We hire out drones to power-line, survey and mountain-hut crews, who use them hard and return them dirty. We want a heavy cargo quadcopter drone for our fleet.

1. We need 100 a year.
2. It lifts 15 kg of slung cargo. It hovers for 48 minutes without cargo and at least 15 minutes with 15 kg.
3. Ready to fly without cargo, it weighs no more than 20 kg, so that two people can carry it.
4. It runs on our depots' packs: 44.4 V, 18 Ah, 98 x 300 x 60 mm, 3.6 kg. Any pack serves in any place, and is changed without tools.
5. It flies from a pad 1.8 m square. It travels in a van bay of 1,100 x 1,100 x 450 mm, and is stowed without tools.
6. Our cargo sling hangs on two 25 mm straps, 80 mm apart. A case 300 mm wide and 90 mm high must fit beneath the parked aircraft.
7. It survives a landing at three times its empty weight, one side first. The packs stay put at 3 g in any direction.
8. It works in rain, from -10 to 40 °C. It needn't survive immersion.
9. A day camera and a heat camera stay level at up to 25° of bank. They see from 25° above the horizon to straight down.
10. Ground crew can hold all the motors off from outside while radio and video stay live.
11. Depot staff replace a motor or a leg with hex keys, without soldering.
12. We aim to pay €14,000 each without packs. Tooling may cost €10,000 in all. The maker is a precision machine shop, which doesn't cut or mould carbon fibre.

**Design reasoning**

**What 15 kg asks of four rotors**

I design for 17 kg empty, so 32 kg at take-off. Each rotor carries 32 x 9.81 / 4 = 79 N in loaded hover. At full speed I want about 140 N each, or 560 N in all. That is 1.8 times the take-off weight, and it also caps the load that flight can put on the frame.

A hard landing gives 17 x 9.81 x 3 = 500 N on one side.

**Propellers and packs settle each other**

Ideal hover power is W^1.5 / √(2ρA). At 167 N, with four 762 mm discs, that is 1.02 kW. At 57% overall efficiency it becomes 1.8 kW. I allow 90% of the packs' charge to be used.

| Choice | Option | At the brief's limits | Result |
|---|---|---|---|
| Propeller | 24 inch | 1.8 x 30/24 = 2.25 kW, 38 min | too short |
| | 30 inch | 48 min; 1,622 mm square | chosen |
| | 36 inch, same 98 mm gap | 914 + 98 + 914 = 1,926 mm | misses the pad |
| Packs | one | 13.4 kg, 1.26 kW, 34 min | too short |
| | two | 17 kg, 48 min | chosen |
| | three | 20.6 kg | too heavy |
| Stowing | folding arms | a joint with leads through it, loaded by up to 63 N m | not needed |
| | folding blades, fixed arms | 961 mm square, 379 mm high | chosen |
| Covers | injection moulded | large moulds for the box and hub would exceed €10,000 | too dear |
| | printed nylon | no moulds | chosen |

To stow it, the crew turn each propeller across its arm, swing both blades 90° inward and unscrew the two whip aerials by hand.

**Direct drive, and a blade that folds**

Each motor is an 88 mm outrunner that drives its propeller directly.

| Axis | Needed | Available |
|---|---|---|
| Rotor, 15 kg hover, 2,950 rpm | 5.4 x (2,950/3,900)² = 3.1 N m | 3.6 N m rated |
| Rotor, full thrust, 3,900 rpm | 5.4 N m | 5.5 N m peak |
| Camera roll, to 300°/s in 0.1 s | 0.19 kg x (35 mm)² x 52 rad/s² = 0.012 N m | 0.04 N m rated |

At full thrust a rotor's motor has only 2% in hand, by estimate, so its torque and thrust have to be measured on a stand before release. Tilt turns a smaller mass with the same kind of motor. The roll axis passes through the centre of mass of what it turns, so its motor holds no standing load.

Lift goes from the bell to the shaft's head, then through a circlip and shim to the lower 6901 bearing. The steel flux ring is shrunk on the aluminium bell with 0.048 to 0.092 mm of interference. Cooling from 20 to -10 °C takes away about 0.03 mm, so the joint stays tight.

Each blade swings on a 7.95 mm post between nylon washers. A disc spring gives about 0.4 N m of friction. The blade's own weight makes only 0.065 N m, so it stays where it is put.

**Arms between two plates**

Each arm is a bought 30 x 26 mm carbon tube. At the outer clamp's face, full thrust gives 140 N x 451 mm = 63 N m. Over 1,155 mm³ that is 55 MPa. The same tube in aluminium would add about 0.47 kg for four, or two minutes of hover.

Three clamps hold each arm. If the outer and inner ones did all the work, the outer would carry 140 x 508 / 53 = 1.3 kN. Its two clamping screws alone would then take 0.67 kN each. Spring pins key the tube against turning.

The clamps tie two 2 mm plates, 40 mm apart, into one deep section. The plates are 7075 aluminium, since the maker doesn't cut carbon sheet. That costs up to 0.4 kg.

**Legs that also carry the cargo**

Struts lean out at 20° from sockets under the hub to two skids. Two cross tubes, 80 mm apart, carry the battery box above and the sling's straps at mid-width.

- **Flight:** about 24 kg hangs on four struts. 24 x 9.81 x 1.8 / 4 / cos 20° = 113 N each. The sockets grip by friction, by estimate with 630 N. If friction alone held them, a slip could drop packs and cargo, so an M3 screw also passes through each socket and strut. 113 N / (2 x 2 mm x 3 mm) = 9 MPa on the tube's walls; the strut's strength at the hole has to be tested.
- **Cross tube:** with cargo and box all taken at midspan, 200 N x 253 mm / 4 = 12.7 N m, or 46 MPa.
- **Landing:** each foot of one skid takes 250 N, 152 mm from the nearest strut. That gives 38 N m and 138 MPa in the skid, the highest stress in the landing gear's tubes.

**A battery drawer without tools**

Two packs slide in side by side from the rear. Two quarter-turn studs release the door. Each bay has a slot above it for the pack's leads, so either pack fits either bay. Foam squeezes the packs at their ends, and lines their outer sides and tops with 0.5 mm of play.

**Keeping rain out of the electronics**

The hub's lid closes on foam. Rain could creep in round its screws and aerials, so both have sealing washers. Boots seal the arms, and gaskets seal round the battery and service sockets. The motors stay open for cooling air, so their windings are varnished. The battery box is vented and drained, so rain can reach the packs. If the depots' packs aren't splash-proof, its openings need rain covers, and the packs' cooling a test.

**Pieces and processes at 100 aircraft a year**

| Pieces | Material, process | What it asks of the shape |
|---|---|---|
| Hub plates | 7075, laser-cut | through features only |
| Hub wall, belly, nose, battery box with its lid and door, tees, end caps, socket holder, camera and gimbal cases | PA12, powder-printed | inserts or nuts for most threads |
| Root clamps; propeller yokes and caps | 7075, milled | access from few sides |
| Pod clamps | 6061 extrusion, milled | one constant section |
| Controller housings, leg sockets, brackets | 6061, milled | rounded pocket corners |
| Motor base; bell | 6061; 7075; turned, then milled | bearing seats and spigot on one axis |
| Flux ring; shaft | S235; 303 stainless; turned | lead-in chamfers |
| Rack clips | 6061, laser-cut, drilled | flat profile |
| Gimbal plates, hanger, fork, controller tray | 5052, laser-cut, some bent | inside radius equal to thickness |
| Skid feet | EPDM, moulded | one small tool |
| Gaskets, linings, buffers; lead seals | foam; silicone; cut | flat sheet |
| Power and controller boards | FR4 | flat, with drilled holes |

Bought parts include tubes cut and drilled by their supplier, blades, stators, magnets, bearings, gimbal motors, cameras, radios and fasteners.

**Leads and heat**

Each arm hides a supply pair and a signal lead, with a 60 A plug at the hub. A short there could start a fire, so each supply has an 80 A fuse on the distribution board. Full thrust draws 60 A, 75% of that. Whether the fuses break the short-circuit current of two packs has to be tested. Each speed controller sheds heat into its pod clamp through a soft pad. 0.85 mm / (3 W/mK x 28 x 36 mm) = 0.28 K/W, so 20 W costs about 6 K.

Everything under the lid meets the hub at one 24-pole plug, mated with the lid held 100 mm up. A switch on the hub's front wall opens the enable line of all four motor controllers and leaves the avionics powered.

**Order of assembly and service**

The lower plate takes clamps, pillars, wall, leg sockets and electronics. Arms arrive from the bench as units with their motors. Then come belly, legs, battery rack, gimbal, nose and lid, then the packs. Propellers go on last.

To change a motor, staff undo four propeller screws and four housing screws, lift the housing with its three bullet plugs off the board, undo four motor screws and push the plugs out of their grommets. A skid with both its legs comes away with hex keys alone. So does a bare strut from its skid: a spring pin would need a punch, so a screw holds it, with its nut held in the tee.

**Check against the brief**

| Need | Verdict |
|---|---|
| 1. 100 a year | Served by the processes; capacity to be tested |
| 2. Lift and endurance | 48 min is missed with the parachute it needs, since half a kilogram too much costs about 2 min. Would you accept a shorter hover? The rest is to be tested. Without a parachute, 48 min empty uses 1.44 of 1.60 kWh; about 19 min with 15 kg at 105 A, or 15 min at the 130 A allowed for |
| 3. Mass | 17 kg by design, without a parachute; to be weighed |
| 4. Packs | Met for fit and change: two, interchangeable, no tools. Not shown for packs of unequal charge: they work in parallel, so the current from a full one into an emptier one has to be worked out, and the distribution board must limit it if the packs' own protection doesn't |
| 5. Pad and van | Met without a parachute: 1,622 mm square on a pad of 1,800 mm; stowed 961 x 961 x 379 mm in a bay of 1,100 x 1,100 x 450 mm. Whether the parachute fits the van must be checked: the lid's top is at 314 mm, which leaves it 450 - 314 = 136 mm |
| 6. Sling and case | Met: tubes 80 mm apart, each with 72 mm free for a 25 mm strap; 108 mm under the brackets for a case 90 mm high, 340 mm between struts at 90 mm height for its 300 mm |
| 7. Landing, packs | To be tested, the skids, the struts' upper holes and the battery door first |
| 8. Weather | To be tested; packs must be splash-proof, or their box covered against rain |
| 9. Cameras | Met for the line of sight in hover: ±30° roll, 30° up, 110° down. Nose-down flight takes from the upward view, and propellers can show at its sides. Missed beyond 5° nose-down, where it falls short of 25°: the camera must tilt further up. How far, at the cruising angle, and the room for it in the fork have to be worked out |
| 10. Motor stop | Provided; to be tested |
| 11. Repair | Met for a motor, for a skid with both legs and for a bare strut |
| 12. Cost | Not costed: the price of each aircraft has to be worked out, and the tooling, which includes a die for the pod clamps and a mould for the skid feet. Printed covers, laser-cut plates and stock tubes serve it |

Of these weak spots I accept only the second:

- Losing one rotor ends controlled flight. A parachute that stops the other motors, then opens by itself, must catch the aircraft; its size and mass have to be worked out. The model that follows has neither the parachute nor the further camera tilt, and isn't to be released without them. Nor has it rain covers on the battery box, which it needs unless the packs are splash-proof, or a limit on the current between the packs, which it needs unless their own protection gives one.
- Changing an arm means removing 46 lid screws. Changing only its controller board needs the lid off as well, or soldering.

design.py (build123d, millimetres) builds the pieces and their assembly, and ends with product, the parts list, where each made piece names the folder of its shop programs. Its other words: bodies: what moves as one, the first standing still; joins: how the copies of a body hold; joints: a tree, each at 0 in the pose drawn; after: joints that move first; holds_by: the pair that keeps a setting, or hand, or load; stops: copies that meet at the end of a range; cables: drawn only; order: each copy with the way it comes from, and how far; show: about six seconds of the product at work; carries: the load of its use; yearly: how many are made in a year; spec: the ratings, loads, sizes and flows of such a product; drives: what moves each axis; tools: tool points with their payload; balances: it walks, flies, swims or balances; tolerances: datums, sizes and fits that matter, by piece. Part 1 of 4:

FILE: design.py
"""MiS-150 cargo quadcopter: nose toward -y, floor at z = 0."""

import math

from build123d import *


X, Y, Z = Vector(1, 0, 0), Vector(0, 1, 0), Vector(0, 0, 1)
CUT = Mode.SUBTRACT
CLEAR = {3: 3.4, 4: 4.5}  # clearance holes
CORE = {3: 2.5, 4: 3.3}  # tap drills
INSERT_D, WIDE_INSERT_D, INSERT_L = 4, 5, 5  # heat-set inserts M3: the plain one's hole, the wide one's knurl; what has coarse holes bears on wide ones
MELT = 0.4  # a heat-set part's hole is this much under its knurl; the knurl, which melts in, is drawn at the hole's size
WIDE_INSERT_HOLE = WIDE_INSERT_D - MELT
CLINCH_HOLE = 4.2  # self-clinching nut M3
COARSE = 4  # M3 holes that lie far apart in or against a plastic piece
DOWEL_D = 3  # spring pins key the arms against turning
SLIT = 1.5  # of every pinch clamp

# Rotors and arms
ARM_Z, MOTOR_R = 292, 608
ARM_ANGLES = (225, 135, 45, 315)  # rotors 1 to 4
BLADE_ANGLES = (32, -11, 28, -14)
SPINS = (1, -1, 1, -1)  # 1 is anticlockwise; neighbours have opposite hands, since four of one hand would spin it on the spot
ARM_D, ARM_BORE, ARM_ROOT, ARM_TIP = 30, 26, 87, 49  # the tip stands out past the motor's axis
LEAD_BUSH, LEAD_SEAL, LEAD_CUT = (26.8, 5), (1, 6), 0.4  # slit plugs round the leads, at an arm's root and in its slot (oversize, thickness)
FEED_D, SIGNAL_D, LAMP_LEAD_D, SIGNAL_Z = 4.5, 2.5, 2, 2  # the leads in an arm

# Hub, measured from the arms' level
HUB_HALF = [(46, -153), (100, -139), (144, -95), (144, 95), (99, 140)]
HUB_CORNER, HUB_GAP, PLATE_T = 8, 20, 2  # HUB_GAP: from the arms' level to each plate
HUB_TOP = HUB_GAP + PLATE_T
WALL_T, LID_INSET, LID_PLAY, LEDGE_W, LEDGE_T, GASKET_T, GASKET_FIT = 3, 2.1, 0.6, 6, 2, 4, 2.7  # the foam is squeezed by a third
CLAMP_STATIONS, CLAMP_SCREW = (100, 126, 153), 18
ARCH_R, ARCH_W = 159, 31  # the arms leave through arches that are open below
BOOT_R, BOOT_SIZE, BOOT_HOLE = 163, (46, 42, 6), 27  # foam behind each arch, stretched over the arm and squeezed between the plates
CLAMP_W, CLAMP_X, CLAMP_PINCH, CLAMP_TAPS = 46, (-11.5, 3.5), 0.5, (9.5, 8)
CLAMP_BOLT_X, CLAMP_SINK, CLAMP_DOWEL_X = -7, (6, 3.2), -4  # each clamp is drawn shut by its own sunk screws, under the lid
BAY_X, BAY_PITCH = 43, 40
RADIO_X, RADIO_HOLES, RADIO_SIZE = 88, (23, 17), (54, 41, 14)
COMPUTER_SIZE = (76, 90, 12)
LID_SOCKET, LID_SOCKET_Y, LID_PLUG_L, LID_LIFT = (28, 10, 12), -72, 14, 100  # one plug joins the lid to the hub; it is mated with the lid held up
HOLDER_SCREWS = [(x, 104) for x in (-52, -20, 0, 20, 52)]
SERVICE_AT, SERVICE_SIZE = [(-31, 123), (31, 123)], (30, 16)
SERVICE_FLANGE, SEAL_T, SEAL_FIT = (34, 20, 2), 2, 1.35
AERIAL_AT, AERIAL_H, SMA_HOLE = [(-133, 40), (133, 40)], 223, 6.5  # SMA bulkhead
LID_WASHER, AERIAL_WASHER = (6.4, 3.2, 1), (9, 6.4, 1)  # seals on the lid under its screws, and beneath it round the aerials' sockets: outside, bore, thickness
WALL_SCREWS = [(s * x, y) for s in (1, -1) for x, y in ((25, -146.5), (137.5, -72), (137.5, 72), (62, 133.5))]
BUTTON_X, BUTTON_HOLE, ROCKER_Y, ROCKER_HOLE = 70, 12.4, -9, (19.4, 13.1)
NOSE_HALF = [(23, -268), (42, -252), (46, -190)]
NOSE_Z, NOSE_CHEEK, NOSE_LEAD = (19.5, 26, 33, 69), 3.5, (-237, 10.5)  # tongue's underside and top, deck, cap
NOSE_BOX, NOSE_BOX_Y, NOSE_WALL, NOSE_ROUND = (46, 37), -249.5, 2, 1
NOSE_SCREWS = [(s * x, y) for s in (1, -1) for x, y in ((34, -226), (29, -247))]
NOSE_SLOT, NOSE_SHOULDER, NOSE_SEAL, NOSE_PITCH, NOSE_LEAD_D = (20, 9), (2.5, 2, 2), (1, 5), 5.5, 3  # a slit seal (oversize, thickness) round three leads
GNSS_SIZE, GNSS_HOLE_X, GNSS_Z = (40, 30, 10), 16, 50
BELLY_HALF, BELLY_H, BELLY_T, BELLY_EAR_T = [(28, -140), (82, -107), (82, 10), (60, 62)], 47, 2, 3
BELLY_SCREWS = [(s * x, y) for s in (1, -1) for x, y in ((58, -127), (87, 0), (25, 67))]
TRAY_Y, TRAY_SIZE, TRAY_T, TRAY_HOLES = -91, (74, 74), 2, (31, 30)
ISOLATOR_D, ISOLATOR_H, ISOLATOR_HOLE, ISOLATOR_WALL = 10, 10, 6, 0.8  # 85 g on 4 x 0.4 N/mm swings at 22 Hz; the rotors turn at 35 to 65
PILOT_SIZE, PILOT_HOLES = (44, 84, 16), (18, 25)  # flight controller
PLATE_WINDOWS = [(0, TRAY_Y, 50, 92), (0, 28, 60, 40)]  # x, y, width, length; the flight controller hangs through the first
FINDER_AT, FINDER_D, FINDER_H, FINDER_TILT = (-130, -6), 16, 14, 12  # the rangefinder looks down between the left legs, past the cargo
POWER_HALF = [(21, -38), (38, -21), (38, 21), (21, 38), (38, 55), (38, 128)]  # distribution board
POWER_T, POWER_LIFT, POWER_SCREWS = 2, 8, [(0, -31), (32, 0), (-32, 0), (32, 98), (-32, 98)]
POWER_Z = POWER_LIFT - HUB_GAP
FUSE_AT, FUSE_SIZE = [(x, 78) for x in (-24, -10, 4, 18)], (5, 12, 4)  # one in each arm's supply
POWER_PORTS = {"pilot": (0, -20), "reserve": (-22, 0), "computer": (31, 88), "gimbal": (31, 68), "stop": (29, 57), "switch": (22, 0)}  # small sockets
XT60_R, XT60_SIZE, XT60_PINS, XT60_PITCH, SIGNAL_R = 34, (16, 15.5, 8), 25, 7.2, 11  # AMASS XT60
FEED_Z = POWER_Z + POWER_T + XT60_SIZE[2] / 2
INLET_AT, INLET_SIZE, INLET_PITCH, INLET_HOLE = [(-19, 117), (19, 117)], (26, 12, 20), 13, 7.2  # battery sockets
INLET_GASKET, INLET_GRIP = (76, 22, 4), 0.7  # foam on the lower plate, tight round both sockets

# Pod: origin where the arm meets the motor's axis, x outward
SLEEVE_D, SLEEVE_X, SADDLE_X, SADDLE_W, SADDLE_Z = 35, -44, (-67.8, 35.8), 53.6, (14, 18)
EAR_W, EAR_Z, EAR_X, LIP_W, LIP_T = 13, -31, (-23, 21), 19, 3
LIP_GROOVES, LIP_GROOVE = (-10, 8), (5, 1.5)  # across the lip's underside: width, depth
KEEL, SIGHT_X, SIGHT_D = [(-41.5, -SLEEVE_D / 2), (-33, -26)], (-8, 6), 2.5
RING_SLITS, RING_SLIT_Z, PINCH_AT, POD_DOWEL_X = (-23 + SLIT / 2, 21 - SLIT / 2), 6, [(-12, -22.5), (10, -22.5)], 28
SLEEVE_GROOVE = (2.4, 0.8, 45)  # width, depth, degrees below the level
LEAD_SLOT_X, LEAD_SLOT = -48, (22, 16)  # an XT60 plug passes
CASE_X, CASE_W, CASE_Z, CASE_CORNER = (-69, 37), 56, (17, 37), 5  # controller housing
CASE_PAD = (2, 32, 19)  # on its outer end: height, width, lower edge
CASE_NOTCHES, CASE_NOTCH_W = (-23, 16), 8  # in its skirt, to lever it off
CASE_WALL, CASE_ROOF, CASE_BOSS_R, CASE_FILLET, REGISTER_PLAY = 3, 4, 4.5, 3.2, 0.15
CASE_GASKET, CASE_REBATE = (1.8, 1.5), 1  # foam (width, thickness), squeezed by a third; the screws' bosses seat on the saddle
BREATHER_AT, BREATHER, BREATHER_HOLE = (20, 16), (8, 0.3), 3  # a membrane over a hole in the saddle lets air and damp through
HUMP_X, HUMP_SIZE, HUMP_Z, HUMP_WALL = -58, (20, 46), 46, 2
HUMP_FLUTES = [(HUMP_X + x, s * HUMP_SIZE[1] / 2) for x in (-4.5, 0, 4.5) for s in (1, -1)]
CASE_SCREWS = [(x, y) for x in (-62.5, 30.5) for y in (-21.5, 21.5)]
ESC_SCREWS, ESC_BOSS_D = [(x, y) for x in (-42, 9.5) for y in (-21, 21)], 7  # the board stands on the saddle
ESC_X, ESC_W, ESC_T, ESC_Z = (-65.5, 33.5), 49, 1.6, 20.5  # speed controller board
PAD_X, PAD_SIZE, PAD_SQUEEZE = -11.5, (28, 36, 1), 0.15  # a soft gap pad on a pedestal, under the transistors
PAD_Z = ESC_Z - PAD_SIZE[2] + PAD_SQUEEZE
ESC_FEED, ESC_SIGNAL_X, ESC_LAMP_X = (-51, 4), -44, -39.5
BULLET_D, BULLET_SOCKET, BULLET_TAIL, BULLET_SLEEVE = 4, (5, 8), 3, (5.5, 6.5, 0.8)  # 4 mm bullet connectors: socket, its hole in the board, the plug's sleeve and collars
PHASE_HOLE, PHASE_GROMMET = 8, (8.2, 5.1)  # waist and bore: the rubber is squeezed by a fifth
CAP_D, CAP_X, CAP_LUG, CAP_SCREW = 36, (SADDLE_X[1] + 0.3, 37.5, 56), (38, 50, 14, -31), (44, -24, 5)
CAP_FLUTES = (3, 0.9, (39.5, 49), range(-45, 226, 30))  # width, depth, ends, angles
LAMP_D, LAMP_FLANGE, LAMP_SOCKET = 18, (28, 1.5), (6, 4, 4)  # flange and socket
MOTOR_PCD, PILOT_D, PILOT_H = 40, 30, 1.5  # four M4 round a spigot
BASE_D, BASE_Z, SHOULDER_D, CARRIER_D = 80, (37, 40, 43.5, 62), 57, 54  # flange, shoulder, stator seat, top
VENT_R, VENT_D, VENTS, BASE_HOLE_D, BASE_TAP = 34, 7, 12, 10, 10
BASE_RELIEF, INTAKE = 1.5, (8, 5)  # air comes in under the flange, and by four slots (width, height) to the holes in the stator seat
BEARING, RING_D, BALL_D, WEB_D = (12, 24, 6), (15.8, 16.4), 3.2, 21  # 6901
JOURNAL_D, NECK_D, BEARING_SEAT = BEARING[0] - 0.015, BEARING[0] + 0.04, BEARING[1] - 0.005  # a slip fit, a press fit and K6
WAVE_D, WAVE_T, WAVE_H, SHIM_T = (12.8, 15.6), 0.2, 0.9, 0.5  # the wave washer, 1.9 high when free, preloads both bearings with 20 N
STATOR_D, STATOR_H, TEETH, TOOTH_W, POLES = 81, 20, 36, 2.6, 42
MOTOR_D, FLUX_BORE, MAGNET_BORE, FLUX_Z, FLUX_CHAMFER = 88, 85.2, 81.7, (41, 67.5), 0.6
BELL_Z, BELL_BOSS_D, SEAT_D, BELL_CHAMFER = (63.4, 63.7, 67.5, 70.5, 71.5), 40, 42, 0.4  # nose, boss and spigot, roof, top, seat
SPIGOT_D, LEAD_IN = FLUX_BORE + 0.07, 0.3  # the warmed ring is shrunk on an unbroken spigot, with retaining compound
FAN_SLOTS, FAN_W, FAN_R, FAN_Z = 12, 12, (27, 34.3), 69.5  # channels in the bell's roof fling the air out
FAN_WINDOW = (20, 2.5, 47.5)  # by windows in its rim, above the ring: the cutter's diameter, width and distance from the axis
SHAFT_END, GROOVE_D, GROOVE_Z, HEAD_D, HEAD_H = 36.5, 11.5, (38.5, 39.6), 20, 4  # groove for DIN 471 12 x 1
HUB_PCD, YOKE_L, YOKE_W, YOKE_T, ROOT_T, YOKE_CAP_T, BLADE_BOLT = 31, 88, 22, 4.5, 5, 4, 33
BLADE_BUSH, BLADE_WASHER = (8, 10), (18, 0.5)  # each blade swings on a post of the yoke, in a bush and between two friction washers
BLADE_SPRING, SPRING_FIT = (16, 8.2, 0.4, 0.9), 0.65  # disc spring DIN 2093 C16 and its free height; fitted, it presses with 131 N and the blade turns at 0.4 N m
BLADE_POST_D, BLADE_GAP, BLADE_FOLD = BLADE_BUSH[0] - 0.05, ROOT_T + 2 * BLADE_WASHER[1] + SPRING_FIT, 108  # folded, it lies against the hub
BLADE_ROWS = [(44, 20, 4.6, 0), (60, 25, 4.6, 9), (90, 33, 4.4, 13), (130, 39, 4, 13), (180, 42, 3.5, 12),
              (240, 42, 2.9, 10.5), (300, 39, 2.3, 9), (350, 30, 1.8, 8), (381, 16, 1.2, 7.5)]  # radius, chord, thickness, pitch angle
CAMBER = 0.06  # of the chord: a rotor lifts 140 N for 5.4 N m at 3900 rpm

# Landing gear and rack
TUBE_D, TUBE_BORE, SPLAY, LEG_Y = 16, 12, 20, 40
SKID_X, SKID_Z, SKID_L, FOOT_L, FOOT_BORE, FOOT_BORE_L = 206, 17, 414, 32, 15.3, 25
RACK_Z, RACK_L = 125, 310
SOCKET_Z = ARM_Z - HUB_TOP
SOCKET_X = SKID_X - (SOCKET_Z - SKID_Z) * math.tan(math.radians(SPLAY))
BRACKET_X = SKID_X - (RACK_Z - SKID_Z) * math.tan(math.radians(SPLAY))
SOCKET_FLANGE, SOCKET_HOLES = (-19, 17, 42, 4), [(x, y) for x in (-14, 12) for y in (-16, 16)]
SOCKET_D, SOCKET_BORE, SOCKET_S, SOCKET_RIB = 21, TUBE_D + 0.1, (6, 10, 42), 24  # along the strut: bore's floor, sleeve's root, mouth
SOCKET_LUG, SOCKET_PINCH, SOCKET_SAW = (19, 13, 28), (-13.5, 35), (-24, 30, 40)  # reach, width, start; screw; slitting saw's centre and diameter
SOCKET_SPOT_D, SOCKET_SPOT_Y = 8.5, SOCKET_LUG[1] / 2 - 0.3  # a spot face seats the pinch screw's head square, clear of the lug's fillet
COLLAR_D, COLLAR_S, STRUT_SCREW_S = 24, 20, 16  # the sleeve is thicker down to here, to give thread to a screw through the strut
STRUT_SEAT_Y = COLLAR_D / 2 - 0.6
STRUT_L = 254
TEE_D, TEE_L, TEE_H, TEE_SCREW, TEE_WEB, TEE_STOP, HALF_GAP = 20, 42, 32, 14, 5.5, 9.2, 0.3
TEE_BOSS, TEE_BOLT_X, TEE_BOLT_Z, STRUT_HOLE = (10, 24), 10, 22, 4  # a screw keeps each strut in its tee, between seats for head and nut, and is clear in the strut
BRACKET_IN, BRACKET_OUT, BRACKET_H, BRACKET_T, BRACKET_SINK = -40, 18, 34, 12, 3
BRACKET_PIN = -26
BRACKET_SCREWS = [(-33, 12.5), (-17.2, 12.5), (8.1, 12.5), (-33, -12.5), (-8.1, -12.5), (17.2, -12.5), (BRACKET_PIN, 0)]
CLIP_X, CLIP_T, CLIP_R, CLIP_EAR, CLIP_SCREW = (-109, -42, 42, 109), 6, 11.5, (18, 2, 12), 14.5

# Battery box: origin under the middle of its floor
BOX_Z, BOX_W, BOX_L, BOX_H, BOX_T, BOX_FLOOR, BOX_LID_H = 142, 226, 338, 68, 2.4, 3, 7
GRILLE, GRILLE_Z, GRILLE_PITCH, GRILLE_AF = (204, 37), 36.5, 19, 16.5
SIDE_GROUPS, SIDE_Z, SIDE_PITCH, SIDE_AF = (-120, 0, 120), 39, 17.5, 14
POST_X, POST_Y, POST_D, RIB_H, RIB_T, SADDLE_L, LUG_Y = 108.5, 64, 8.8, 5, 1.8, 12, 133
DRAIN_Y, DRAIN_D, DRAIN_H = -70, 22, 14
OUTLET, OUTLET_Y, PACK_LEAD_D = (21, 14, 9), 55, 6  # each pack's leads leave a hood on its middle line, toward the handle
LEAD_WAY = (24, 40)  # width and start of the lid's slot over each bay
PACK_SIZE, PACK_X, PACK_Y, PACK_PLAY = (98, 300, 60), 51.5, -4, 0.5
LINING, LINING_RAMP = (285, 2.5, 5), 25  # foam faced with slip film, beside and over each pack; it gives way to a large or swollen one
HANDLE, HANDLE_Z = (70, 21, 8, 3), 37  # width, reach, height, bar; on the pack's rear end
RAIL_Z, RAIL_FLARE, RUNNER, RUNNER_X, KEEPER_W, KEEPER_X = 14, (3, 30), (10, 2), 28, 6, 15  # beside, under and over each pack
BAY_SIDES, BAY_MOUTH = (PACK_X - PACK_SIZE[0] / 2 - PACK_PLAY, PACK_X + PACK_SIZE[0] / 2 + PACK_PLAY + LINING[1]), BOX_L / 2 - RAIL_FLARE[1]
BUFFER_SIZE, BUFFER_Z, BUFFER_FIT = (80, 11, 8), 12.5, 5.6  # foam, squeezed against both ends of each pack
DOOR_T, LATCH_X, LATCH_Z, LATCH_BOSS_D = 3, 85, 77, 17  # two captive quarter-turn studs shut the door
DOOR_RIB_Z, DOOR_RIB_TIP = 66, 2  # inside the door a shelf joins both buffers' seats, and a rib rises from each end toward its stud
RECEPTACLE, KEYWAY, FERRULE = (12, 7, 2), (4.4, 9.6), (9, 11, 6)  # knurl, length, face plate; its slot; knurled shank, spring cup and its length
STUD_D, CROSS_PIN, WING = 4, (2, 8), (22, 3, 10)
HINGE_X, HINGE_Y, HINGE_D, HINGE_LUG, HINGE_PIN = 90, 5, 8, (12, 12), (3, 30)  # behind the floor's edge; the lug's width and depth

# Gimbal: origin in the middle of the camera, on the tilt axis
GIMBAL_Y, GIMBAL_Z, MOUNT_Y = -259, 224, 33
GIMBAL_T, MOUNT_Z, MOUNT_R = 2, (53, 70, 85.5), 41  # undersides of the three plates
DAMPER_R, DAMPERS, DAMPER_D, DAMPER_HOLE, MOUNT_SCREW, MOUNT_HOLE = 32, 8, 13, 7, 14.5, 28
FRAME_POST, FRAME_W, BRAIN_HOLE, BRAIN_LIFT = 25.5, 56, 15.25, 5  # board holes 30.5 x 30.5
FRAME_H, FRAME_ROOF, ROOF_HOLE, ROOF_LEAD_X = 13, 1.5, 5, 4  # the case is shut on top, where two leads enter by tight grommets
GIMBAL_MOTOR_D, GIMBAL_MOTOR_L, GIMBAL_BASE_T, TILT_SHAFT, TILT_FLAT = 33, 18, 2, 6, 2.3
GIMBAL_BASE_HOLES, GIMBAL_BELL_HOLES = [(8, 0), (-8, 0), (0, 9.5), (0, -9.5)], [(6, 0), (-6, 0)]  # M3 at 16 x 19, and 12 apart
FORK_X, FORK_Y, FORK_H, FORK_ENDS, BUSH_D = 28, 37, 22, (35, 26), 8
HANGER_Y = FORK_Y + GIMBAL_T + GIMBAL_MOTOR_L
HANGER_T, HANGER_W, HANGER_FOOT, HANGER_SCREWS = 2.5, 24, 20, [(-7, 45), (7, 45)]
ROLL_X = 10.5  # the roll axis runs through the centre of mass of fork, tilt motor and camera
ROLL_STOP, TAB_XS, TAB_YS, TAB_H = 33, (19.5, -17), (35, 32), 8  # two tabs on the hanger stop the fork
TAB_ZS = [(FORK_H / 2 + abs(x - ROLL_X) * math.sin(math.radians(ROLL_STOP))) / math.cos(math.radians(ROLL_STOP)) for x in TAB_XS]
TILT_STOPS, STOP_R, STOP_L, LUG_D = (-115, 35), 17, 6, 5  # two lugs on the camera meet a peg in the fork's left arm
PIVOT_BORE, PIVOT_X = 4, (-33, -17)  # the camera's lead runs through the hollow pivot
GIMBAL_WAYS, WAY_D = [(-19, 30), (19, 30)], 8  # lead holes in the lowest plate
CAMERA_W, CAMERA_Z, CAMERA_Y, CAMERA_T, TRUNNION = 44, (-24, 28), (-24, 26), 2, (18, 25.5, 13)  # trunnion: diameter, end, bore's floor
CAMERA_SCREWS = [(s * x, z) for s in (-1, 1) for x, z in ((16.5, -19), (13.5, 20))]  # a driver passes the roll motor
CAMERA_GAP, CAMERA_GASKET_T, CAMERA_RIM = 0.7, 1, (3.4, 4)  # foam fills the gap that lets the halves pinch the shafts; its rim's width and depth
CAMERA_LIP, LIP_PLAY = (0.9, 2), 0.25  # the front laps over the back: thickness, length
SENSORS = {"day": (16, 16, 15), "thermal": (-8, 21, 20)}  # height, body, lens
SENSOR_Y = (-12, 12)
GYRO_W, GYRO_Z, GYRO_T, GYRO_PLUG = 12, (-8, 14), 1.2, (4, 8)  # the camera's inertial board, on its back wall


# Features that many pieces share

def pegs(points, way, d, length, mode=Mode.ADD):
    """Round bosses that start at the points and run along way."""
    add([Solid.make_cylinder(d / 2, length, Plane(Vector(p), z_dir=way)) for p in points], mode=mode)


def holes(points, way, d, depth):
    pegs(points, way, d, depth, CUT)


def tapped(points, way, m, depth):
    """Blind threads, with the tap drill running on beneath them."""
    holes(points, way, m, depth)
    holes(points, way, CORE[m], depth + 2)


def block(xs, ys, zs, mode=Mode.ADD):
    (x0, x1), (y0, y1), (z0, z1) = sorted(xs), sorted(ys), sorted(zs)
    add(Solid.make_box(x1 - x0, y1 - y0, z1 - z0, Plane((x0, y0, z0))), mode=mode)


def prism(sketch, start, end, mode=Mode.ADD, on=Plane.XY):
    extrude(on.offset(start) * sketch, end - start, dir=on.z_dir, mode=mode)


def spun(*points, mode=Mode.ADD):
    """A body of revolution about z, from (diameter, z) points."""
    revolve(Plane.XZ * shape([(d / 2, z) for d, z in points]), Axis.Z, mode=mode)


def shape(points, radius=0, inset=0):
    with BuildSketch() as flat:
        with BuildLine():
            Polyline(*points, close=True)
        make_face()
        if inset:
            offset(amount=-inset, kind=Kind.INTERSECTION)
        if radius:
            fillet(flat.vertices(), radius)
    return flat.sketch


def panel(xs, ys, radius=0):
    return shape([(xs[0], ys[0]), (xs[1], ys[0]), (xs[1], ys[1]), (xs[0], ys[1])], radius)


def hexagon(across_flats, at=(0, 0), turn=0):
    with BuildSketch() as flat:
        with Locations(at):
            RegularPolygon(across_flats / 2, 6, major_radius=False, rotation=turn)
    return flat.sketch


def span(size, middle=0):
    return middle - size / 2, middle + size / 2


def both_sides(half):
    return half + [(-x, y) for x, y in reversed(half)]


def level(points, z):
    return [(x, y, z) for x, y in points]


def corners(x, y, at=(0, 0)):
    return [(at[0] + i * x, at[1] + j * y) for i in (1, -1) for j in (1, -1)]


def polar(r, angle, across=0):
    c, s = math.cos(math.radians(angle)), math.sin(math.radians(angle))
    return r * c - across * s, r * s + across * c


def circle_of(r, count, start=0, at=(0, 0)):
    return [(at[0] + x, at[1] + y) for x, y in (polar(r, start + k * 360 / count) for k in range(count))]


# Hole patterns
CLAMP_HOLES = [polar(r, a, s * CLAMP_SCREW) for a in ARM_ANGLES for r in CLAMP_STATIONS for s in (1, -1)]
CLAMP_SEATS, CLAMP_BOLTS = ([(x, s * CLAMP_SCREW) for s in (1, -1)] for x in (0, CLAMP_BOLT_X))
LEGS = [(side, y) for side in (1, -1) for y in (-LEG_Y, LEG_Y)]
LEG_PILLARS = [(side * (SOCKET_X + u), y + v) for side, y in LEGS for u, v in SOCKET_HOLES]
BAY_PILLARS = [(s * BAY_X, k * BAY_PITCH) for s in (1, -1) for k in (-2, 0, 2)]
COMPUTER_SCREWS = corners(BAY_X, BAY_PITCH)
RADIO_SCREWS = [p for s in (-1, 1) for p in corners(*RADIO_HOLES, (s * RADIO_X, 0))]
ISOLATORS = corners(*TRAY_HOLES, (0, TRAY_Y))
MOTOR_SCREWS = circle_of(MOTOR_PCD / 2, 4, 45)
BASE_HOLES = circle_of(MOTOR_PCD / 2 + 1, 4)
NOSE_LEADS = [k * NOSE_PITCH for k in (-1, 0, 1)]  # video, satellite receiver, the gimbal's supply
PHASE_WAYS = [polar(VENT_R, 180 + k * 360 / VENTS) for k in (-1, 0, 1)]
PROP_SCREWS = circle_of(HUB_PCD / 2, 4, 45)
BLADE_BOLTS = [(BLADE_BOLT, 0), (-BLADE_BOLT, 0)]
NOSE_Y = GIMBAL_Y + MOUNT_Y
GNSS_SCREWS = [(s * GNSS_HOLE_X, NOSE_BOX_Y) for s in (1, -1)]
DAMPER_AT = circle_of(DAMPER_R, DAMPERS, 180 / DAMPERS)
CLIP_SCREWS = [(x, y + s * CLIP_SCREW) for y in (-LEG_Y, LEG_Y) for x in CLIP_X for s in (1, -1)]
LATCH_AT = [(s * LATCH_X, LATCH_Z) for s in (1, -1)]
FRONT_SLANT = math.degrees(math.atan2(HUB_HALF[1][1] - HUB_HALF[0][1], HUB_HALF[1][0] - HUB_HALF[0][0]))
BUTTON_FACE = Plane((BUTTON_X, HUB_HALF[0][1] + (BUTTON_X - HUB_HALF[0][0]) * math.tan(math.radians(FRONT_SLANT)), 0),
                    x_dir=(*polar(1, FRONT_SLANT), 0), z_dir=(*polar(1, FRONT_SLANT - 90), 0))
ROCKER_FACE = Plane((HUB_HALF[2][0], ROCKER_Y, 0), x_dir=Y, z_dir=X)
FINDER_FACE = Plane((*FINDER_AT, 2 - HUB_GAP)).rotated((0, FINDER_TILT, 0))
FRONT = Plane.XZ  # x to the right, z up, offsets toward the nose
SIDE = Plane.YZ  # y to the right, z up, offsets along x
STRUT_WAY = Vector(math.sin(math.radians(SPLAY)), 0, -math.cos(math.radians(SPLAY)))  # down the right struts
STRUT_END = Plane((0, 0, 0), x_dir=(-STRUT_WAY.Z, 0, STRUT_WAY.X), z_dir=STRUT_WAY)


# Hub

def hub_outline(inset=0):
    return shape(both_sides(HUB_HALF), HUB_CORNER - inset, inset)


def make_lower_plate():
    with BuildPart() as plate:
        prism(hub_outline(), 0, PLATE_T)
        holes(level(CLAMP_HOLES + LEG_PILLARS + BAY_PILLARS + POWER_SCREWS, 0), Z, CLEAR[3], PLATE_T)
        holes(level(ISOLATORS, 0), Z, ISOLATOR_HOLE, PLATE_T)
        holes([(FINDER_AT[0] - 0.6, FINDER_AT[1], 0)], Z, FINDER_D - 1, PLATE_T)
        holes(level(WALL_SCREWS, 0), Z, COARSE, PLATE_T)
        holes(level(BELLY_SCREWS, 0), Z, CLINCH_HOLE, PLATE_T)
        for x, y, w, l in PLATE_WINDOWS:
            prism(panel(span(w, x), span(l, y), 6), 0, PLATE_T, CUT)
        for angle in ARM_ANGLES:
            prism(Rot(0, 0, angle) * panel((ARCH_R, ARCH_R + 20), span(ARCH_W), 2), 0, PLATE_T, CUT)
        for x, y in INLET_AT:
            prism(panel(span(INLET_SIZE[0] + 2, x), span(INLET_SIZE[1] + 2, y), 2), 0, PLATE_T, CUT)
    return plate.part


def make_lid():
    with BuildPart() as lid:
        prism(hub_outline(LID_INSET), 0, PLATE_T)
        holes(level(CLAMP_HOLES + LEG_PILLARS + BAY_PILLARS + COMPUTER_SCREWS + RADIO_SCREWS + HOLDER_SCREWS, 0), Z, CLEAR[3], PLATE_T)
        holes(level(AERIAL_AT, 0), Z, SMA_HOLE, PLATE_T)
        for x, y in SERVICE_AT:
            prism(panel(span(SERVICE_SIZE[0] + 0.6, x), span(SERVICE_SIZE[1] + 0.6, y), 3), 0, PLATE_T, CUT)
    return lid.part


def make_lid_gasket():
    with BuildPart() as gasket:
        prism(hub_outline(LID_INSET), 0, GASKET_T)
        prism(hub_outline(LEDGE_W), 0, GASKET_T, CUT)
    return gasket.part


def make_arm_boot():
    with BuildPart() as boot:
        prism(panel(*map(span, BOOT_SIZE[:2]), 1), 0, BOOT_SIZE[2])
        holes([(0, 0, 0)], Z, BOOT_HOLE, BOOT_SIZE[2])
    return boot.part


def make_nose_seal():
    """It is slipped over the three leads from the side; its cut closes as it is pushed into the wall."""
    over, thick = NOSE_SEAL
    with BuildPart() as seal:
        prism(panel(span(NOSE_SLOT[0] + over), span(NOSE_SLOT[1] + over), 3 + over / 2), 0, thick)
        holes([(x, 0, 0) for x in NOSE_LEADS], Z, NOSE_LEAD_D, thick)
        block((NOSE_LEADS[0], NOSE_SLOT[0]), span(LEAD_CUT), (0, thick), CUT)
    return seal.part


def make_inlet_gasket():
    with BuildPart() as gasket:
        prism(panel(*map(span, INLET_GASKET[:2]), 3), 0, INLET_GASKET[2])
        for x, _ in INLET_AT:
            prism(Pos(x, 0) * keyed(*INLET_SIZE[:2], INLET_GRIP), 0, INLET_GASKET[2], CUT)
    return gasket.part


def nose_blend(side, reach, wide):
    """The hollow curve from the nose's cheek into the front wall, as seen from above."""
    x, y = HUB_HALF[0]
    cheek, wall = (side * (x - 1), y - reach), (side * (x + wide), y + 1 + wide / 4)
    with BuildSketch() as flat:
        with BuildLine():
            Polyline(wall, (side * (x - 1), y + 1), cheek)
            RadiusArc(cheek, wall, side * math.dist(cheek, wall))
        make_face()
    return flat.sketch


def make_hub_wall():
    """The ring between the plates, with the nose that carries the gimbal."""
    root_x, root_y = HUB_HALF[0]
    step_y = NOSE_HALF[2][1]
    under, top = NOSE_Z[:2]
    ledge = HUB_GAP - GASKET_FIT
    (slot_w, slot_h), (beside, above, shoulder), lead_z = NOSE_SLOT, NOSE_SHOULDER, NOSE_LEAD[1]
    seal_y = root_y + shoulder
    with BuildPart() as wall:
        prism(hub_outline(), -HUB_GAP, HUB_TOP)
        for s in (1, -1):
            prism(shape([(root_y + 1, -HUB_GAP), (root_y + 1, HUB_TOP), (NOSE_Y + 10, HUB_TOP), (NOSE_Y + 10, under), (root_y - 3, -HUB_GAP)]),
                  *sorted((s * root_x, s * (root_x - NOSE_CHEEK))), on=SIDE)
            loft([Plane.XY.offset(z) * nose_blend(s, reach, wide) for z, reach, wide in ((3 - HUB_GAP, 3, 3), (0, 12, 9), (HUB_TOP, 32, 22))])
        block(span(2 * root_x), (step_y, root_y + 1), (under, HUB_TOP))
        prism(shape(both_sides(NOSE_HALF)), under, top)
        prism(hub_outline(WALL_T), -HUB_GAP, ledge - LEDGE_T, CUT)
        prism(hub_outline(LEDGE_W), -HUB_GAP, HUB_TOP, CUT)
        prism(hub_outline(LID_INSET - LID_PLAY), ledge, HUB_TOP, CUT)
        pegs(level(WALL_SCREWS, -HUB_GAP), Z, 10, 10)
        holes(level(WALL_SCREWS, -HUB_GAP), Z, WIDE_INSERT_HOLE, INSERT_L + 3)
        block((1 - HUB_HALF[2][0], FINDER_AT[0] + 13), span(FINDER_D + 5, FINDER_AT[1]), (-HUB_GAP, FINDER_H + 5 - HUB_GAP))
        holes([FINDER_FACE.offset(FINDER_H).origin], -FINDER_FACE.z_dir, FINDER_D + 0.1, 2 * FINDER_H)
        holes([FINDER_FACE.origin], FINDER_FACE.z_dir, 10, 2 * FINDER_H)  # the rangefinder's plug passes
        for angle in ARM_ANGLES:
            prism(Rot(0, 0, angle) * panel((BOOT_R, BOOT_R + WALL_T + 1), span(BOOT_SIZE[0])), -HUB_GAP, ledge)  # the boot's seat
            holes([(*polar(CLAMP_STATIONS[-1], angle), 0)], (*polar(1, angle), 0), ARCH_W, 30)
            prism(Rot(0, 0, angle) * panel((ARCH_R, ARCH_R + 20), span(ARCH_W)), -HUB_GAP, 0, CUT)
        holes([BUTTON_FACE.origin], -BUTTON_FACE.z_dir, BUTTON_HOLE, WALL_T + 1)
        prism(panel(*map(span, ROCKER_HOLE)), -WALL_T - 1, 1, CUT, ROCKER_FACE)
        block(span(slot_w + 2 * WALL_T), (seal_y, seal_y + NOSE_SEAL[1]), (lead_z - slot_h / 2 - WALL_T, ledge))  # leads to the nose, and their seal's seat
        prism(panel(span(slot_w), span(slot_h, lead_z), 3), -seal_y - NOSE_SEAL[1], -seal_y, CUT, FRONT)
        prism(panel(span(slot_w - 2 * beside), span(slot_h - 2 * above, lead_z), 2), -seal_y, 1 - root_y, CUT, FRONT)
        holes([(0, NOSE_LEAD[0], under)], Z, 9, top - under)
        holes([(x, NOSE_Y + y, under) for x, y in DAMPER_AT], Z, 12, 2)
        mount = corners(MOUNT_SCREW, MOUNT_SCREW, (0, NOSE_Y))
        holes(level(mount, top), -Z, CLEAR[3], top - under)
        holes(level(mount, top), -Z, 6.5, 2)
        holes(level(NOSE_SCREWS, top), -Z, WIDE_INSERT_HOLE, top - under)
    return wall.part


def make_nose_housing():
    """Deck and cap over the satellite receiver."""
    _, foot, deck, top = NOSE_Z
    xs, ys = span(NOSE_BOX[0]), span(NOSE_BOX[1], NOSE_BOX_Y)
    with BuildPart() as housing:
        prism(shape(both_sides(NOSE_HALF)), foot, deck)
        chamfer(housing.edges().group_by(Axis.Z)[-1].filter_by(lambda e: e.center().Y > ys[0] + 1), NOSE_ROUND)
        block(xs, ys, (foot, top))
        fillet(housing.edges().group_by(Axis.Z)[-1], NOSE_ROUND)
        block(span(NOSE_BOX[0] - 2 * NOSE_WALL), span(NOSE_BOX[1] - 2 * NOSE_WALL, NOSE_BOX_Y), (foot, top - NOSE_WALL), CUT)
        prism(panel(span(54), (ys[1] + NOSE_WALL, NOSE_HALF[2][1] - 3), 3), foot, deck - NOSE_WALL, CUT)
        seat = GNSS_Z + GNSS_SIZE[2]
        pegs(level(GNSS_SCREWS, seat), Z, 8, top - NOSE_WALL - seat)
        holes(level(GNSS_SCREWS, seat), Z, INSERT_D, INSERT_L + 2)
        holes(level(NOSE_SCREWS, deck), -Z, CLEAR[3], deck - foot)
        holes(level(NOSE_SCREWS, deck), -Z, 8, 4)
    return housing.part


def root_clamp():
    """Half a clamp, above the arm, which runs along x."""
    with BuildPart() as clamp:
        block(CLAMP_X, span(CLAMP_W), (CLAMP_PINCH, HUB_GAP))
        holes([(CLAMP_X[0], 0, 0)], X, ARM_D, CLAMP_X[1] - CLAMP_X[0])
        tapped(level(CLAMP_SEATS, HUB_GAP), -Z, 3, CLAMP_TAPS[1])
    return clamp.part


def make_upper_root_clamp():
    with BuildPart() as clamp:
        add(root_clamp())
        holes(level(CLAMP_BOLTS, 0), Z, CLEAR[3], HUB_GAP)
        holes(level(CLAMP_BOLTS, HUB_GAP), -Z, *CLAMP_SINK)
        holes([(CLAMP_DOWEL_X, 0, 0)], Z, DOWEL_D, HUB_GAP)
    return clamp.part


def make_lower_root_clamp():
    with BuildPart() as clamp:
        add(root_clamp())
        tapped(level(CLAMP_BOLTS, CLAMP_PINCH), Z, 3, CLAMP_TAPS[0])
    return clamp.part


def make_socket_holder():
    """Hangs under the lid and holds the two service sockets up into it."""
    y = HOLDER_SCREWS[0][1]
    with BuildPart() as holder:
        prism(panel(span(114), (y - 5, SERVICE_AT[0][1] + 10.5), 4), -8, 0)
        holes(level(HOLDER_SCREWS, 0), -Z, INSERT_D, 8)
        for x, y in SERVICE_AT:
            block(span(SERVICE_FLANGE[0] + 0.6, x), (y - SERVICE_FLANGE[1] / 2 - 0.3, y + 20), (-SERVICE_FLANGE[2] - SEAL_FIT, 0), CUT)
            block(span(SERVICE_SIZE[0] - 5.4, x), span(SERVICE_SIZE[1] - 3.4, y), (-8, 0), CUT)
    return holder.part


def make_socket_gasket():
    with BuildPart() as gasket:
        prism(panel(*map(span, SERVICE_FLANGE[:2]), 5), 0, SEAL_T)
        prism(panel(*map(span, SERVICE_SIZE), 3), 0, SEAL_T, CUT)
    return gasket.part


def make_belly():
    outline = both_sides(BELLY_HALF)
    with BuildPart() as belly:
        prism(shape(outline, 6), -BELLY_H, 0)
        fillet(belly.edges().group_by(Axis.Z)[0], 2)
        pegs(level(BELLY_SCREWS, 0), -Z, 12, BELLY_EAR_T)
        prism(shape(outline, 6 - BELLY_T, BELLY_T), BELLY_T - BELLY_H, 0, CUT)
        holes(level(BELLY_SCREWS, 0), -Z, COARSE, BELLY_EAR_T)
        holes(level(CLAMP_HOLES + WALL_SCREWS, 0), -Z, 6.5, 2)  # clears the heads under the plate
        holes([(0, DRAIN_Y, -BELLY_H)], Z, 4, BELLY_T)  # drain, and the barometer's breath
    return belly.part


def make_controller_tray():
    with BuildPart() as tray:
        prism(panel(*map(span, TRAY_SIZE), 6), 0, TRAY_T)
        prism(panel(span(24), span(58), 6), 0, TRAY_T, CUT)  # the controller's plugs face up through it
        holes(level(corners(*PILOT_HOLES), 0), Z, CLEAR[3], TRAY_T)
        holes(level(corners(*TRAY_HOLES), 0), Z, ISOLATOR_HOLE, TRAY_T)
    return tray.part


def power_outline():
    return shape(both_sides(POWER_HALF), 2)


def make_distribution_board():
    with BuildPart() as board:
        prism(power_outline(), 0, POWER_T)
        holes(level(POWER_SCREWS, 0), Z, 3.2, POWER_T)
        holes([(x + s * INLET_PITCH / 2, y, 0) for x, y in INLET_AT for s in (1, -1)], Z, INLET_HOLE, POWER_T)
        holes([(*polar(XT60_PINS, a, s * XT60_PITCH / 2), 0) for a in ARM_ANGLES for s in (1, -1)], Z, 2.7, POWER_T)
    return board.part


# Pods

def make_lead_bush():
    """Built along z, which points out along the arm."""
    d, thick = LEAD_BUSH
    with BuildPart() as bush:
        pegs([(0, 0, 0)], Z, d, thick)
        holes([(s * ESC_FEED[1], FEED_Z, 0) for s in (1, -1)], Z, FEED_D, thick)
        holes([(0, SIGNAL_Z, 0)], Z, SIGNAL_D, thick)
        for x, y, rim in ((ESC_FEED[1], FEED_Z, -d), (-ESC_FEED[1], FEED_Z, -d), (0, SIGNAL_Z, d)):
            block(span(LEAD_CUT, x), (y, rim), (0, thick), CUT)
    return bush.part


def make_lead_seal():
    """Fills the slot in saddle and tube, and the gap between them; its cuts close as it is pushed in."""
    over, thick = LEAD_SEAL
    leads = [(ESC_FEED[0], s * ESC_FEED[1], FEED_D, s) for s in (1, -1)] + [(ESC_SIGNAL_X, 0, SIGNAL_D, 1), (ESC_LAMP_X, 0, LAMP_LEAD_D, -1)]
    with BuildPart() as seal:
        prism(panel(span(LEAD_SLOT[0] + over, LEAD_SLOT_X), span(LEAD_SLOT[1] + over), 5 + over / 2), 0, thick)
        for x, y, d, side in leads:
            holes([(x, y, 0)], Z, d, thick)
            block(span(LEAD_CUT, x), (y, side * LEAD_SLOT[1]), (0, thick), CUT)
    return seal.part


def sleeve_section(top=SADDLE_Z[1]):
    """The pod clamp's extruded section, across y and z."""
    with BuildSketch() as section:
        Circle(SLEEVE_D / 2)
        add(panel(span(SADDLE_W), (SADDLE_Z[0], top)))
        add(panel(span(EAR_W), (EAR_Z, 0)))
        add(panel(span(LIP_W), (EAR_Z, EAR_Z + LIP_T)))
        fillet([v for v in section.vertices() if abs(math.hypot(v.X, v.Y) - SLEEVE_D / 2) < 0.01 and abs(v.Y) > 1], 2)
        width, depth, angle = SLEEVE_GROOVE
        with Locations(*[polar(SLEEVE_D / 2 + width / 2 - depth, a) for a in (-angle, angle - 180)]):
            Circle(width / 2, mode=CUT)
    return section.sketch


def pedestal():
    return panel(span(PAD_SIZE[0], PAD_X), span(PAD_SIZE[1]), 4)


def make_pod_clamp():
    """It carries the speed controller board on four bosses, and takes its heat through the pedestal."""
    belly = -SLEEVE_D / 2
    with BuildPart() as clamp:
        prism(sleeve_section(), *SADDLE_X, on=SIDE)
        prism(panel(SADDLE_X, span(SADDLE_W), 3.5), EAR_Z, SADDLE_Z[1], Mode.INTERSECT)
        holes([(SADDLE_X[0], 0, 0)], X, ARM_D + 0.05, SADDLE_X[1] - SADDLE_X[0])
        block((SADDLE_X[0], SLEEVE_X), span(SADDLE_W), (EAR_Z, SADDLE_Z[0]), CUT)
        prism(shape([(SLEEVE_X, belly), *KEEL, (EAR_X[0], KEEL[1][1]), (EAR_X[0], EAR_Z), (SLEEVE_X, EAR_Z)]), *span(SADDLE_W), CUT, FRONT)
        block((EAR_X[1], SADDLE_X[1]), span(SADDLE_W), (EAR_Z, belly), CUT)
        block((SLEEVE_X, SADDLE_X[1]), span(SLIT), (EAR_Z, 0), CUT)
        for x in RING_SLITS:
            block(span(SLIT, x), span(SADDLE_W), (EAR_Z, RING_SLIT_Z), CUT)
        pinch = [(x, 0, z) for x, z in PINCH_AT]
        holes(pinch, Y, CLEAR[4], EAR_W)
        holes(pinch, -Y, 4, EAR_W)
        holes([(x, -SLEEVE_D, 0) for x in SIGHT_X], Y, SIGHT_D, 2 * SLEEVE_D)
        holes(level(CASE_SCREWS, SADDLE_Z[0]), Z, CLEAR[3], 10)
        for x in LIP_GROOVES:
            block(span(LIP_GROOVE[0], x), span(LIP_W), (EAR_Z, EAR_Z + LIP_GROOVE[1]), CUT)
        prism(pedestal(), SADDLE_Z[1], PAD_Z)
        pegs(level(ESC_SCREWS, SADDLE_Z[1]), Z, ESC_BOSS_D, ESC_Z - SADDLE_Z[1])
        holes(level(ESC_SCREWS, SADDLE_Z[0]), Z, 3, ESC_Z - SADDLE_Z[0])
        holes([(*BREATHER_AT, SADDLE_Z[0])], Z, BREATHER_HOLE, SADDLE_Z[1] - SADDLE_Z[0])
        holes([(POD_DOWEL_X, 0, 0)], Z, DOWEL_D, SADDLE_Z[1])
        prism(panel(span(LEAD_SLOT[0], LEAD_SLOT_X), span(LEAD_SLOT[1]), 5), 0, SADDLE_Z[1], CUT)
    return clamp.part


def case_outline():
    high, wide, _ = CASE_PAD
    with BuildSketch() as flat:
        add(panel(CASE_X, span(CASE_W), CASE_CORNER))
        add(shape([(CASE_X[1] - high, -wide / 2 - 2 * high), (CASE_X[1] + high, -wide / 2), (CASE_X[1] + high, wide / 2), (CASE_X[1] - high, wide / 2 + 2 * high)]))
        fillet(flat.vertices().filter_by(lambda v: abs(v.X - CASE_X[1]) < 0.01 and abs(v.Y) < wide / 2 + 2 * high), 5.2)
    return flat.sketch


def case_room(grow=0):
    """The controller housing's pocket, which passes round the screws' bosses."""
    with BuildSketch() as room:
        add(panel((CASE_X[0] + CASE_WALL, CASE_X[1] - CASE_WALL), span(CASE_W - 2 * CASE_WALL)))
        for x, y in CASE_SCREWS:
            xs, ys = (sorted((u - math.copysign(CASE_BOSS_R, u), u + math.copysign(CASE_W, u))) for u in (x, y))
            add(panel(xs, ys), mode=CUT)
        fillet(room.vertices(), CASE_FILLET)
        if grow:
            offset(amount=grow)
    return room.sketch


def case_rebate():
    return case_room(CASE_GASKET[0] + REGISTER_PLAY)


def saddle_register():
    return panel((SADDLE_X[0] - REGISTER_PLAY, SADDLE_X[1] + REGISTER_PLAY), span(SADDLE_W + 2 * REGISTER_PLAY), 3.5)


def hump_room():
    return panel(span(HUMP_SIZE[0] - 2 * HUMP_WALL - 1, HUMP_X), span(34), CASE_FILLET)


def make_controller_housing():
    """It lifts off the board with its motor, whose screws are then open."""
    roof = CASE_Z[1] - CASE_ROOF
    with BuildPart() as housing:
        prism(case_outline(), *CASE_Z)
        block((CASE_X[1], CASE_X[1] + CASE_PAD[0]), span(CASE_W), (CASE_Z[0], CASE_PAD[2]), CUT)  # clears the end cap
        prism(panel(span(HUMP_SIZE[0], HUMP_X), span(HUMP_SIZE[1]), 3), CASE_Z[1], HUMP_Z)
        holes(level(HUMP_FLUTES, CASE_Z[1]), Z, 3, HUMP_Z - CASE_Z[1])
        prism(saddle_register(), CASE_Z[0], SADDLE_Z[1], CUT)
        for x in CASE_NOTCHES:
            block(span(CASE_NOTCH_W, x), span(CASE_W), (CASE_Z[0], SADDLE_Z[1]), CUT)
        prism(case_rebate(), CASE_Z[0], SADDLE_Z[1] + CASE_REBATE, CUT)
        prism(case_room(), CASE_Z[0], roof, CUT)
        prism(hump_room(), roof, HUMP_Z - HUMP_WALL, CUT)  # capacitors
        holes([(0, 0, CASE_Z[1])], -Z, PILOT_D + 0.1, PILOT_H + 0.2)
        holes(level(MOTOR_SCREWS, roof), Z, CLEAR[4], CASE_ROOF)
        holes(level(PHASE_WAYS, roof), Z, PHASE_HOLE, CASE_ROOF)
        tapped(level(CASE_SCREWS, SADDLE_Z[1]), Z, 3, 9.5)
    return housing.part


def make_housing_gasket():
    with BuildPart() as gasket:
        prism(case_room(CASE_GASKET[0]), 0, CASE_GASKET[1])
        prism(case_room(), 0, CASE_GASKET[1], CUT)
    return gasket.part

def esc_outline():
    clear = CASE_BOSS_R + 0.5
    notch_x, notch_y = (CASE_SCREWS[0][0] + clear, CASE_SCREWS[-1][0] - clear), CASE_SCREWS[-1][1] - clear
    half = [(ESC_X[1], notch_y), (notch_x[1], notch_y), (notch_x[1], ESC_W / 2), (notch_x[0], ESC_W / 2), (notch_x[0], notch_y), (ESC_X[0], notch_y)]
    return shape(half + [(x, -y) for x, y in reversed(half)], 3)


def make_speed_controller_board():
    with BuildPart() as board:
        prism(esc_outline(), 0, ESC_T)
        holes(level(ESC_SCREWS, 0), Z, 3.2, ESC_T)
        holes([(ESC_FEED[0], s * ESC_FEED[1], 0) for s in (1, -1)], Z, 3.75, ESC_T)
        holes(level(PHASE_WAYS, 0), Z, BULLET_TAIL, ESC_T)
    return board.part


def make_end_cap():
    """Built along z, which points out along the arm; its lug is toward -y."""
    start, neck, end = CAP_X
    lug_from, lug_to, lug_w, lug_z = CAP_LUG
    z, y, seat = CAP_SCREW
    with BuildPart() as cap:
        spun((0, start), (CAP_D - 3, start), (CAP_D - 3, neck), (CAP_D, neck), (CAP_D, end - 4), (CAP_D - 5, end), (LAMP_D + 7, end), (LAMP_D + 3, end - 2), (0, end - 2))
        holes(level(circle_of(CAP_D / 2 + 1, 4, 45), ARM_TIP + 2.5), Z, 9, 10)
        width, depth, ends, angles = CAP_FLUTES
        holes([(*polar((CAP_D + width) / 2 - depth, a), ends[0]) for a in angles], Z, width, ends[1] - ends[0])
        prism(panel((lug_z, -ARM_D / 2 + 2), (lug_from, lug_to), 3), *span(lug_w), on=SIDE)
        holes([(0, 0, start)], Z, ARM_D + 0.1, ARM_TIP - start)
        holes([(0, 0, ARM_TIP)], Z, LAMP_FLANGE[0] + 0.4, LAMP_FLANGE[1])
        holes([(0, 0, start)], Z, LAMP_D + 0.4, end - start)
        block(span(SLIT), (lug_z, 0), (start, lug_to + 1), CUT)
        holes([(-lug_w / 2, y, z)], X, CLEAR[3], lug_w)
        holes([(-lug_w / 2, y, z)], X, INSERT_D, INSERT_L)  # the screw draws the insert against the hole's floor
        holes([(seat, y, z)], X, 6.2, lug_w / 2 - seat)
    return cap.part


def radial_slots(start, end, width, count):
    with BuildSketch() as slots:
        with PolarLocations((start + end) / 2, count):
            SlotCenterToCenter(end - start, width)
    return slots.sketch


def make_motor_base():
    foot, flange, shoulder, top = BASE_Z
    seat, width = BEARING_SEAT, BEARING[2]
    low, relief = foot - PILOT_H, foot + BASE_RELIEF
    with BuildPart() as base:
        spun((seat + 1, low), (PILOT_D - 1, low), (PILOT_D, low + 0.5), (PILOT_D, foot), (SHOULDER_D, foot), (SHOULDER_D, relief), (BASE_D, relief),
             (BASE_D, flange), (SHOULDER_D, flange), (SHOULDER_D, shoulder), (CARRIER_D, shoulder), (CARRIER_D, top - 0.5), (CARRIER_D - 1, top),
             (seat + 1, top), (seat, top - 0.5), (seat, top - width), (WEB_D, top - width), (WEB_D, flange + width), (seat, flange + width), (seat, low + 0.5))
        holes(level(circle_of(VENT_R, VENTS), foot), Z, VENT_D, flange - foot)
        holes(level(BASE_HOLES, foot), Z, BASE_HOLE_D, top - foot)
        prism(radial_slots(BASE_HOLES[0][0], VENT_R, INTAKE[0], len(BASE_HOLES)), foot, foot + INTAKE[1], CUT)
        tapped(level(MOTOR_SCREWS, foot), Z, 4, BASE_TAP)
    return base.part


def make_flux_ring():
    low, high = FLUX_Z
    with BuildPart() as ring:
        spun((FLUX_BORE, low), (MOTOR_D - 2 * FLUX_CHAMFER, low), (MOTOR_D, low + FLUX_CHAMFER), (MOTOR_D, high), (FLUX_BORE + 2 * LEAD_IN, high), (FLUX_BORE, high - LEAD_IN))
    return ring.part


def make_motor_bell():
    nose, boss, roof, top, seat = BELL_Z
    bore = BEARING[0]
    with BuildPart() as bell:
        spun((bore, nose), (RING_D[0] - 0.3, nose), (RING_D[0] - 0.3, boss), (BELL_BOSS_D, boss), (BELL_BOSS_D, roof), (MAGNET_BORE, roof),
             (MAGNET_BORE, boss), (SPIGOT_D - 2 * LEAD_IN, boss), (SPIGOT_D, boss + LEAD_IN), (SPIGOT_D, roof), (MOTOR_D, roof), (MOTOR_D, top - BELL_CHAMFER),
             (MOTOR_D - 2 * BELL_CHAMFER, top), (SEAT_D, top), (SEAT_D, seat), (bore + 1, seat), (bore, seat - 0.5))
        prism(radial_slots(*FAN_R, FAN_W, FAN_SLOTS), roof, FAN_Z, CUT)
        holes(level(circle_of(FAN_WINDOW[2], FAN_SLOTS), FAN_Z), -Z, *FAN_WINDOW[:2])
        holes(level(PROP_SCREWS, boss), Z, 3, seat - boss)
    return bell.part


def shaft_profile():
    """The journal slides through both bearings by hand; the neck is pressed into the bell."""
    journal, neck, head = JOURNAL_D, NECK_D, HEAD_D - 0.05
    nose, seat = BELL_Z[0], BELL_Z[-1]
    return [(journal - 1, SHAFT_END), (journal, SHAFT_END + 0.5), (journal, nose), (neck, nose + 0.5), (neck, seat),
            (head, seat), (head, seat + HEAD_H - 0.5), (head - 1, seat + HEAD_H)]


def make_motor_shaft():
    with BuildPart() as shaft:
        spun((0, SHAFT_END), *shaft_profile(), (0, BELL_Z[-1] + HEAD_H))
        spun((GROOVE_D, GROOVE_Z[0]), (HEAD_D, GROOVE_Z[0]), (HEAD_D, GROOVE_Z[1]), (GROOVE_D, GROOVE_Z[1]), mode=CUT)
    return shaft.part


def yoke_outline():
    with BuildSketch() as flat:
        Circle(SEAT_D / 2)
        SlotOverall(YOKE_L, YOKE_W)
        fillet([v for v in flat.vertices() if abs(math.hypot(v.X, v.Y) - SEAT_D / 2) < 0.01], 8)
    return flat.sketch


def make_propeller_yoke():
    with BuildPart() as yoke:
        prism(yoke_outline(), 0, YOKE_T)
        pegs([(0, 0, YOKE_T)], Z, SEAT_D, BLADE_GAP)
        pegs(level(BLADE_BOLTS, YOKE_T), Z, BLADE_POST_D, BLADE_GAP)  # the blade bolts draw the cap down on these, which sets the springs
        holes([(0, 0, 0)], Z, HEAD_D, YOKE_T + BLADE_GAP)
        spun((0, 0), (HEAD_D + 1, 0), (HEAD_D, 0.5), (0, 0.5), mode=CUT)
        holes(level(PROP_SCREWS, 0), Z, CLEAR[3], YOKE_T + BLADE_GAP)
        holes(level(BLADE_BOLTS, 0), Z, 4, YOKE_T + BLADE_GAP)
    return yoke.part


def make_propeller_cap():
    with BuildPart() as cap:
        prism(yoke_outline(), 0, YOKE_CAP_T)
        holes([(0, 0, 0)], Z, HEAD_D, YOKE_CAP_T)
        for m, points in ((3, PROP_SCREWS), (4, BLADE_BOLTS)):
            with Locations(*level(points, YOKE_CAP_T)):
                CounterSinkHole(CLEAR[m] / 2, 1.12 * m, counter_sink_angle=90)  # ISO 10642
    return cap.part


# Landing gear

def socket_sleeve(d=SOCKET_D):
    """Sleeve and pinch lug, across the strut."""
    with BuildSketch() as flat:
        Circle(d / 2)
        add(panel((-SOCKET_LUG[0], 0), span(SOCKET_LUG[1])))
        fillet(flat.vertices().filter_by(lambda v: -d / 2 < v.X < 0), 8.5)
    return flat.sketch


def make_leg_socket():
    """Origin where the strut's axis meets the lower plate."""
    x0, x1, width, thick = SOCKET_FLANGE
    floor, root, mouth = SOCKET_S
    saw_x, saw_s, saw_d = SOCKET_SAW
    along = Plane((0, 0, 0), x_dir=STRUT_END.x_dir, z_dir=Y)  # its y runs down the strut
    with BuildPart() as socket:
        block((x0, x1), span(SOCKET_RIB), (-30, 0))
        prism(panel(span(100), span(100)), root, 2 * mouth, CUT, STRUT_END)
        prism(panel((x0, x1), span(width), 4), -thick, 0)
        prism(socket_sleeve(), root, mouth, on=STRUT_END)
        prism(socket_sleeve(COLLAR_D), root, COLLAR_S, on=STRUT_END)
        holes([STRUT_WAY * floor], STRUT_WAY, SOCKET_BORE, mouth)
        with BuildSketch(along):
            with Locations((saw_x, saw_s + mouth / 2)):
                SlotCenterToCenter(mouth, saw_d, rotation=90)
        extrude(amount=SLIT / 2, both=True, mode=CUT)
        screw = [along.from_local_coords(SOCKET_PINCH)]
        holes([screw[0] + Y * SOCKET_SPOT_Y], Y, SOCKET_SPOT_D, SOCKET_LUG[1])
        holes(screw, Y, CLEAR[4], SOCKET_LUG[1])
        holes(screw, -Y, 4, SOCKET_LUG[1])
        through = [STRUT_WAY * STRUT_SCREW_S]
        holes([through[0] + Y * STRUT_SEAT_Y], Y, 6.5, SOCKET_LUG[1])
        holes(through, Y, CLEAR[3], COLLAR_D)
        holes(through, -Y, 3, COLLAR_D)
        holes(level(SOCKET_HOLES, 0), -Z, CLEAR[3], thick)
    return socket.part
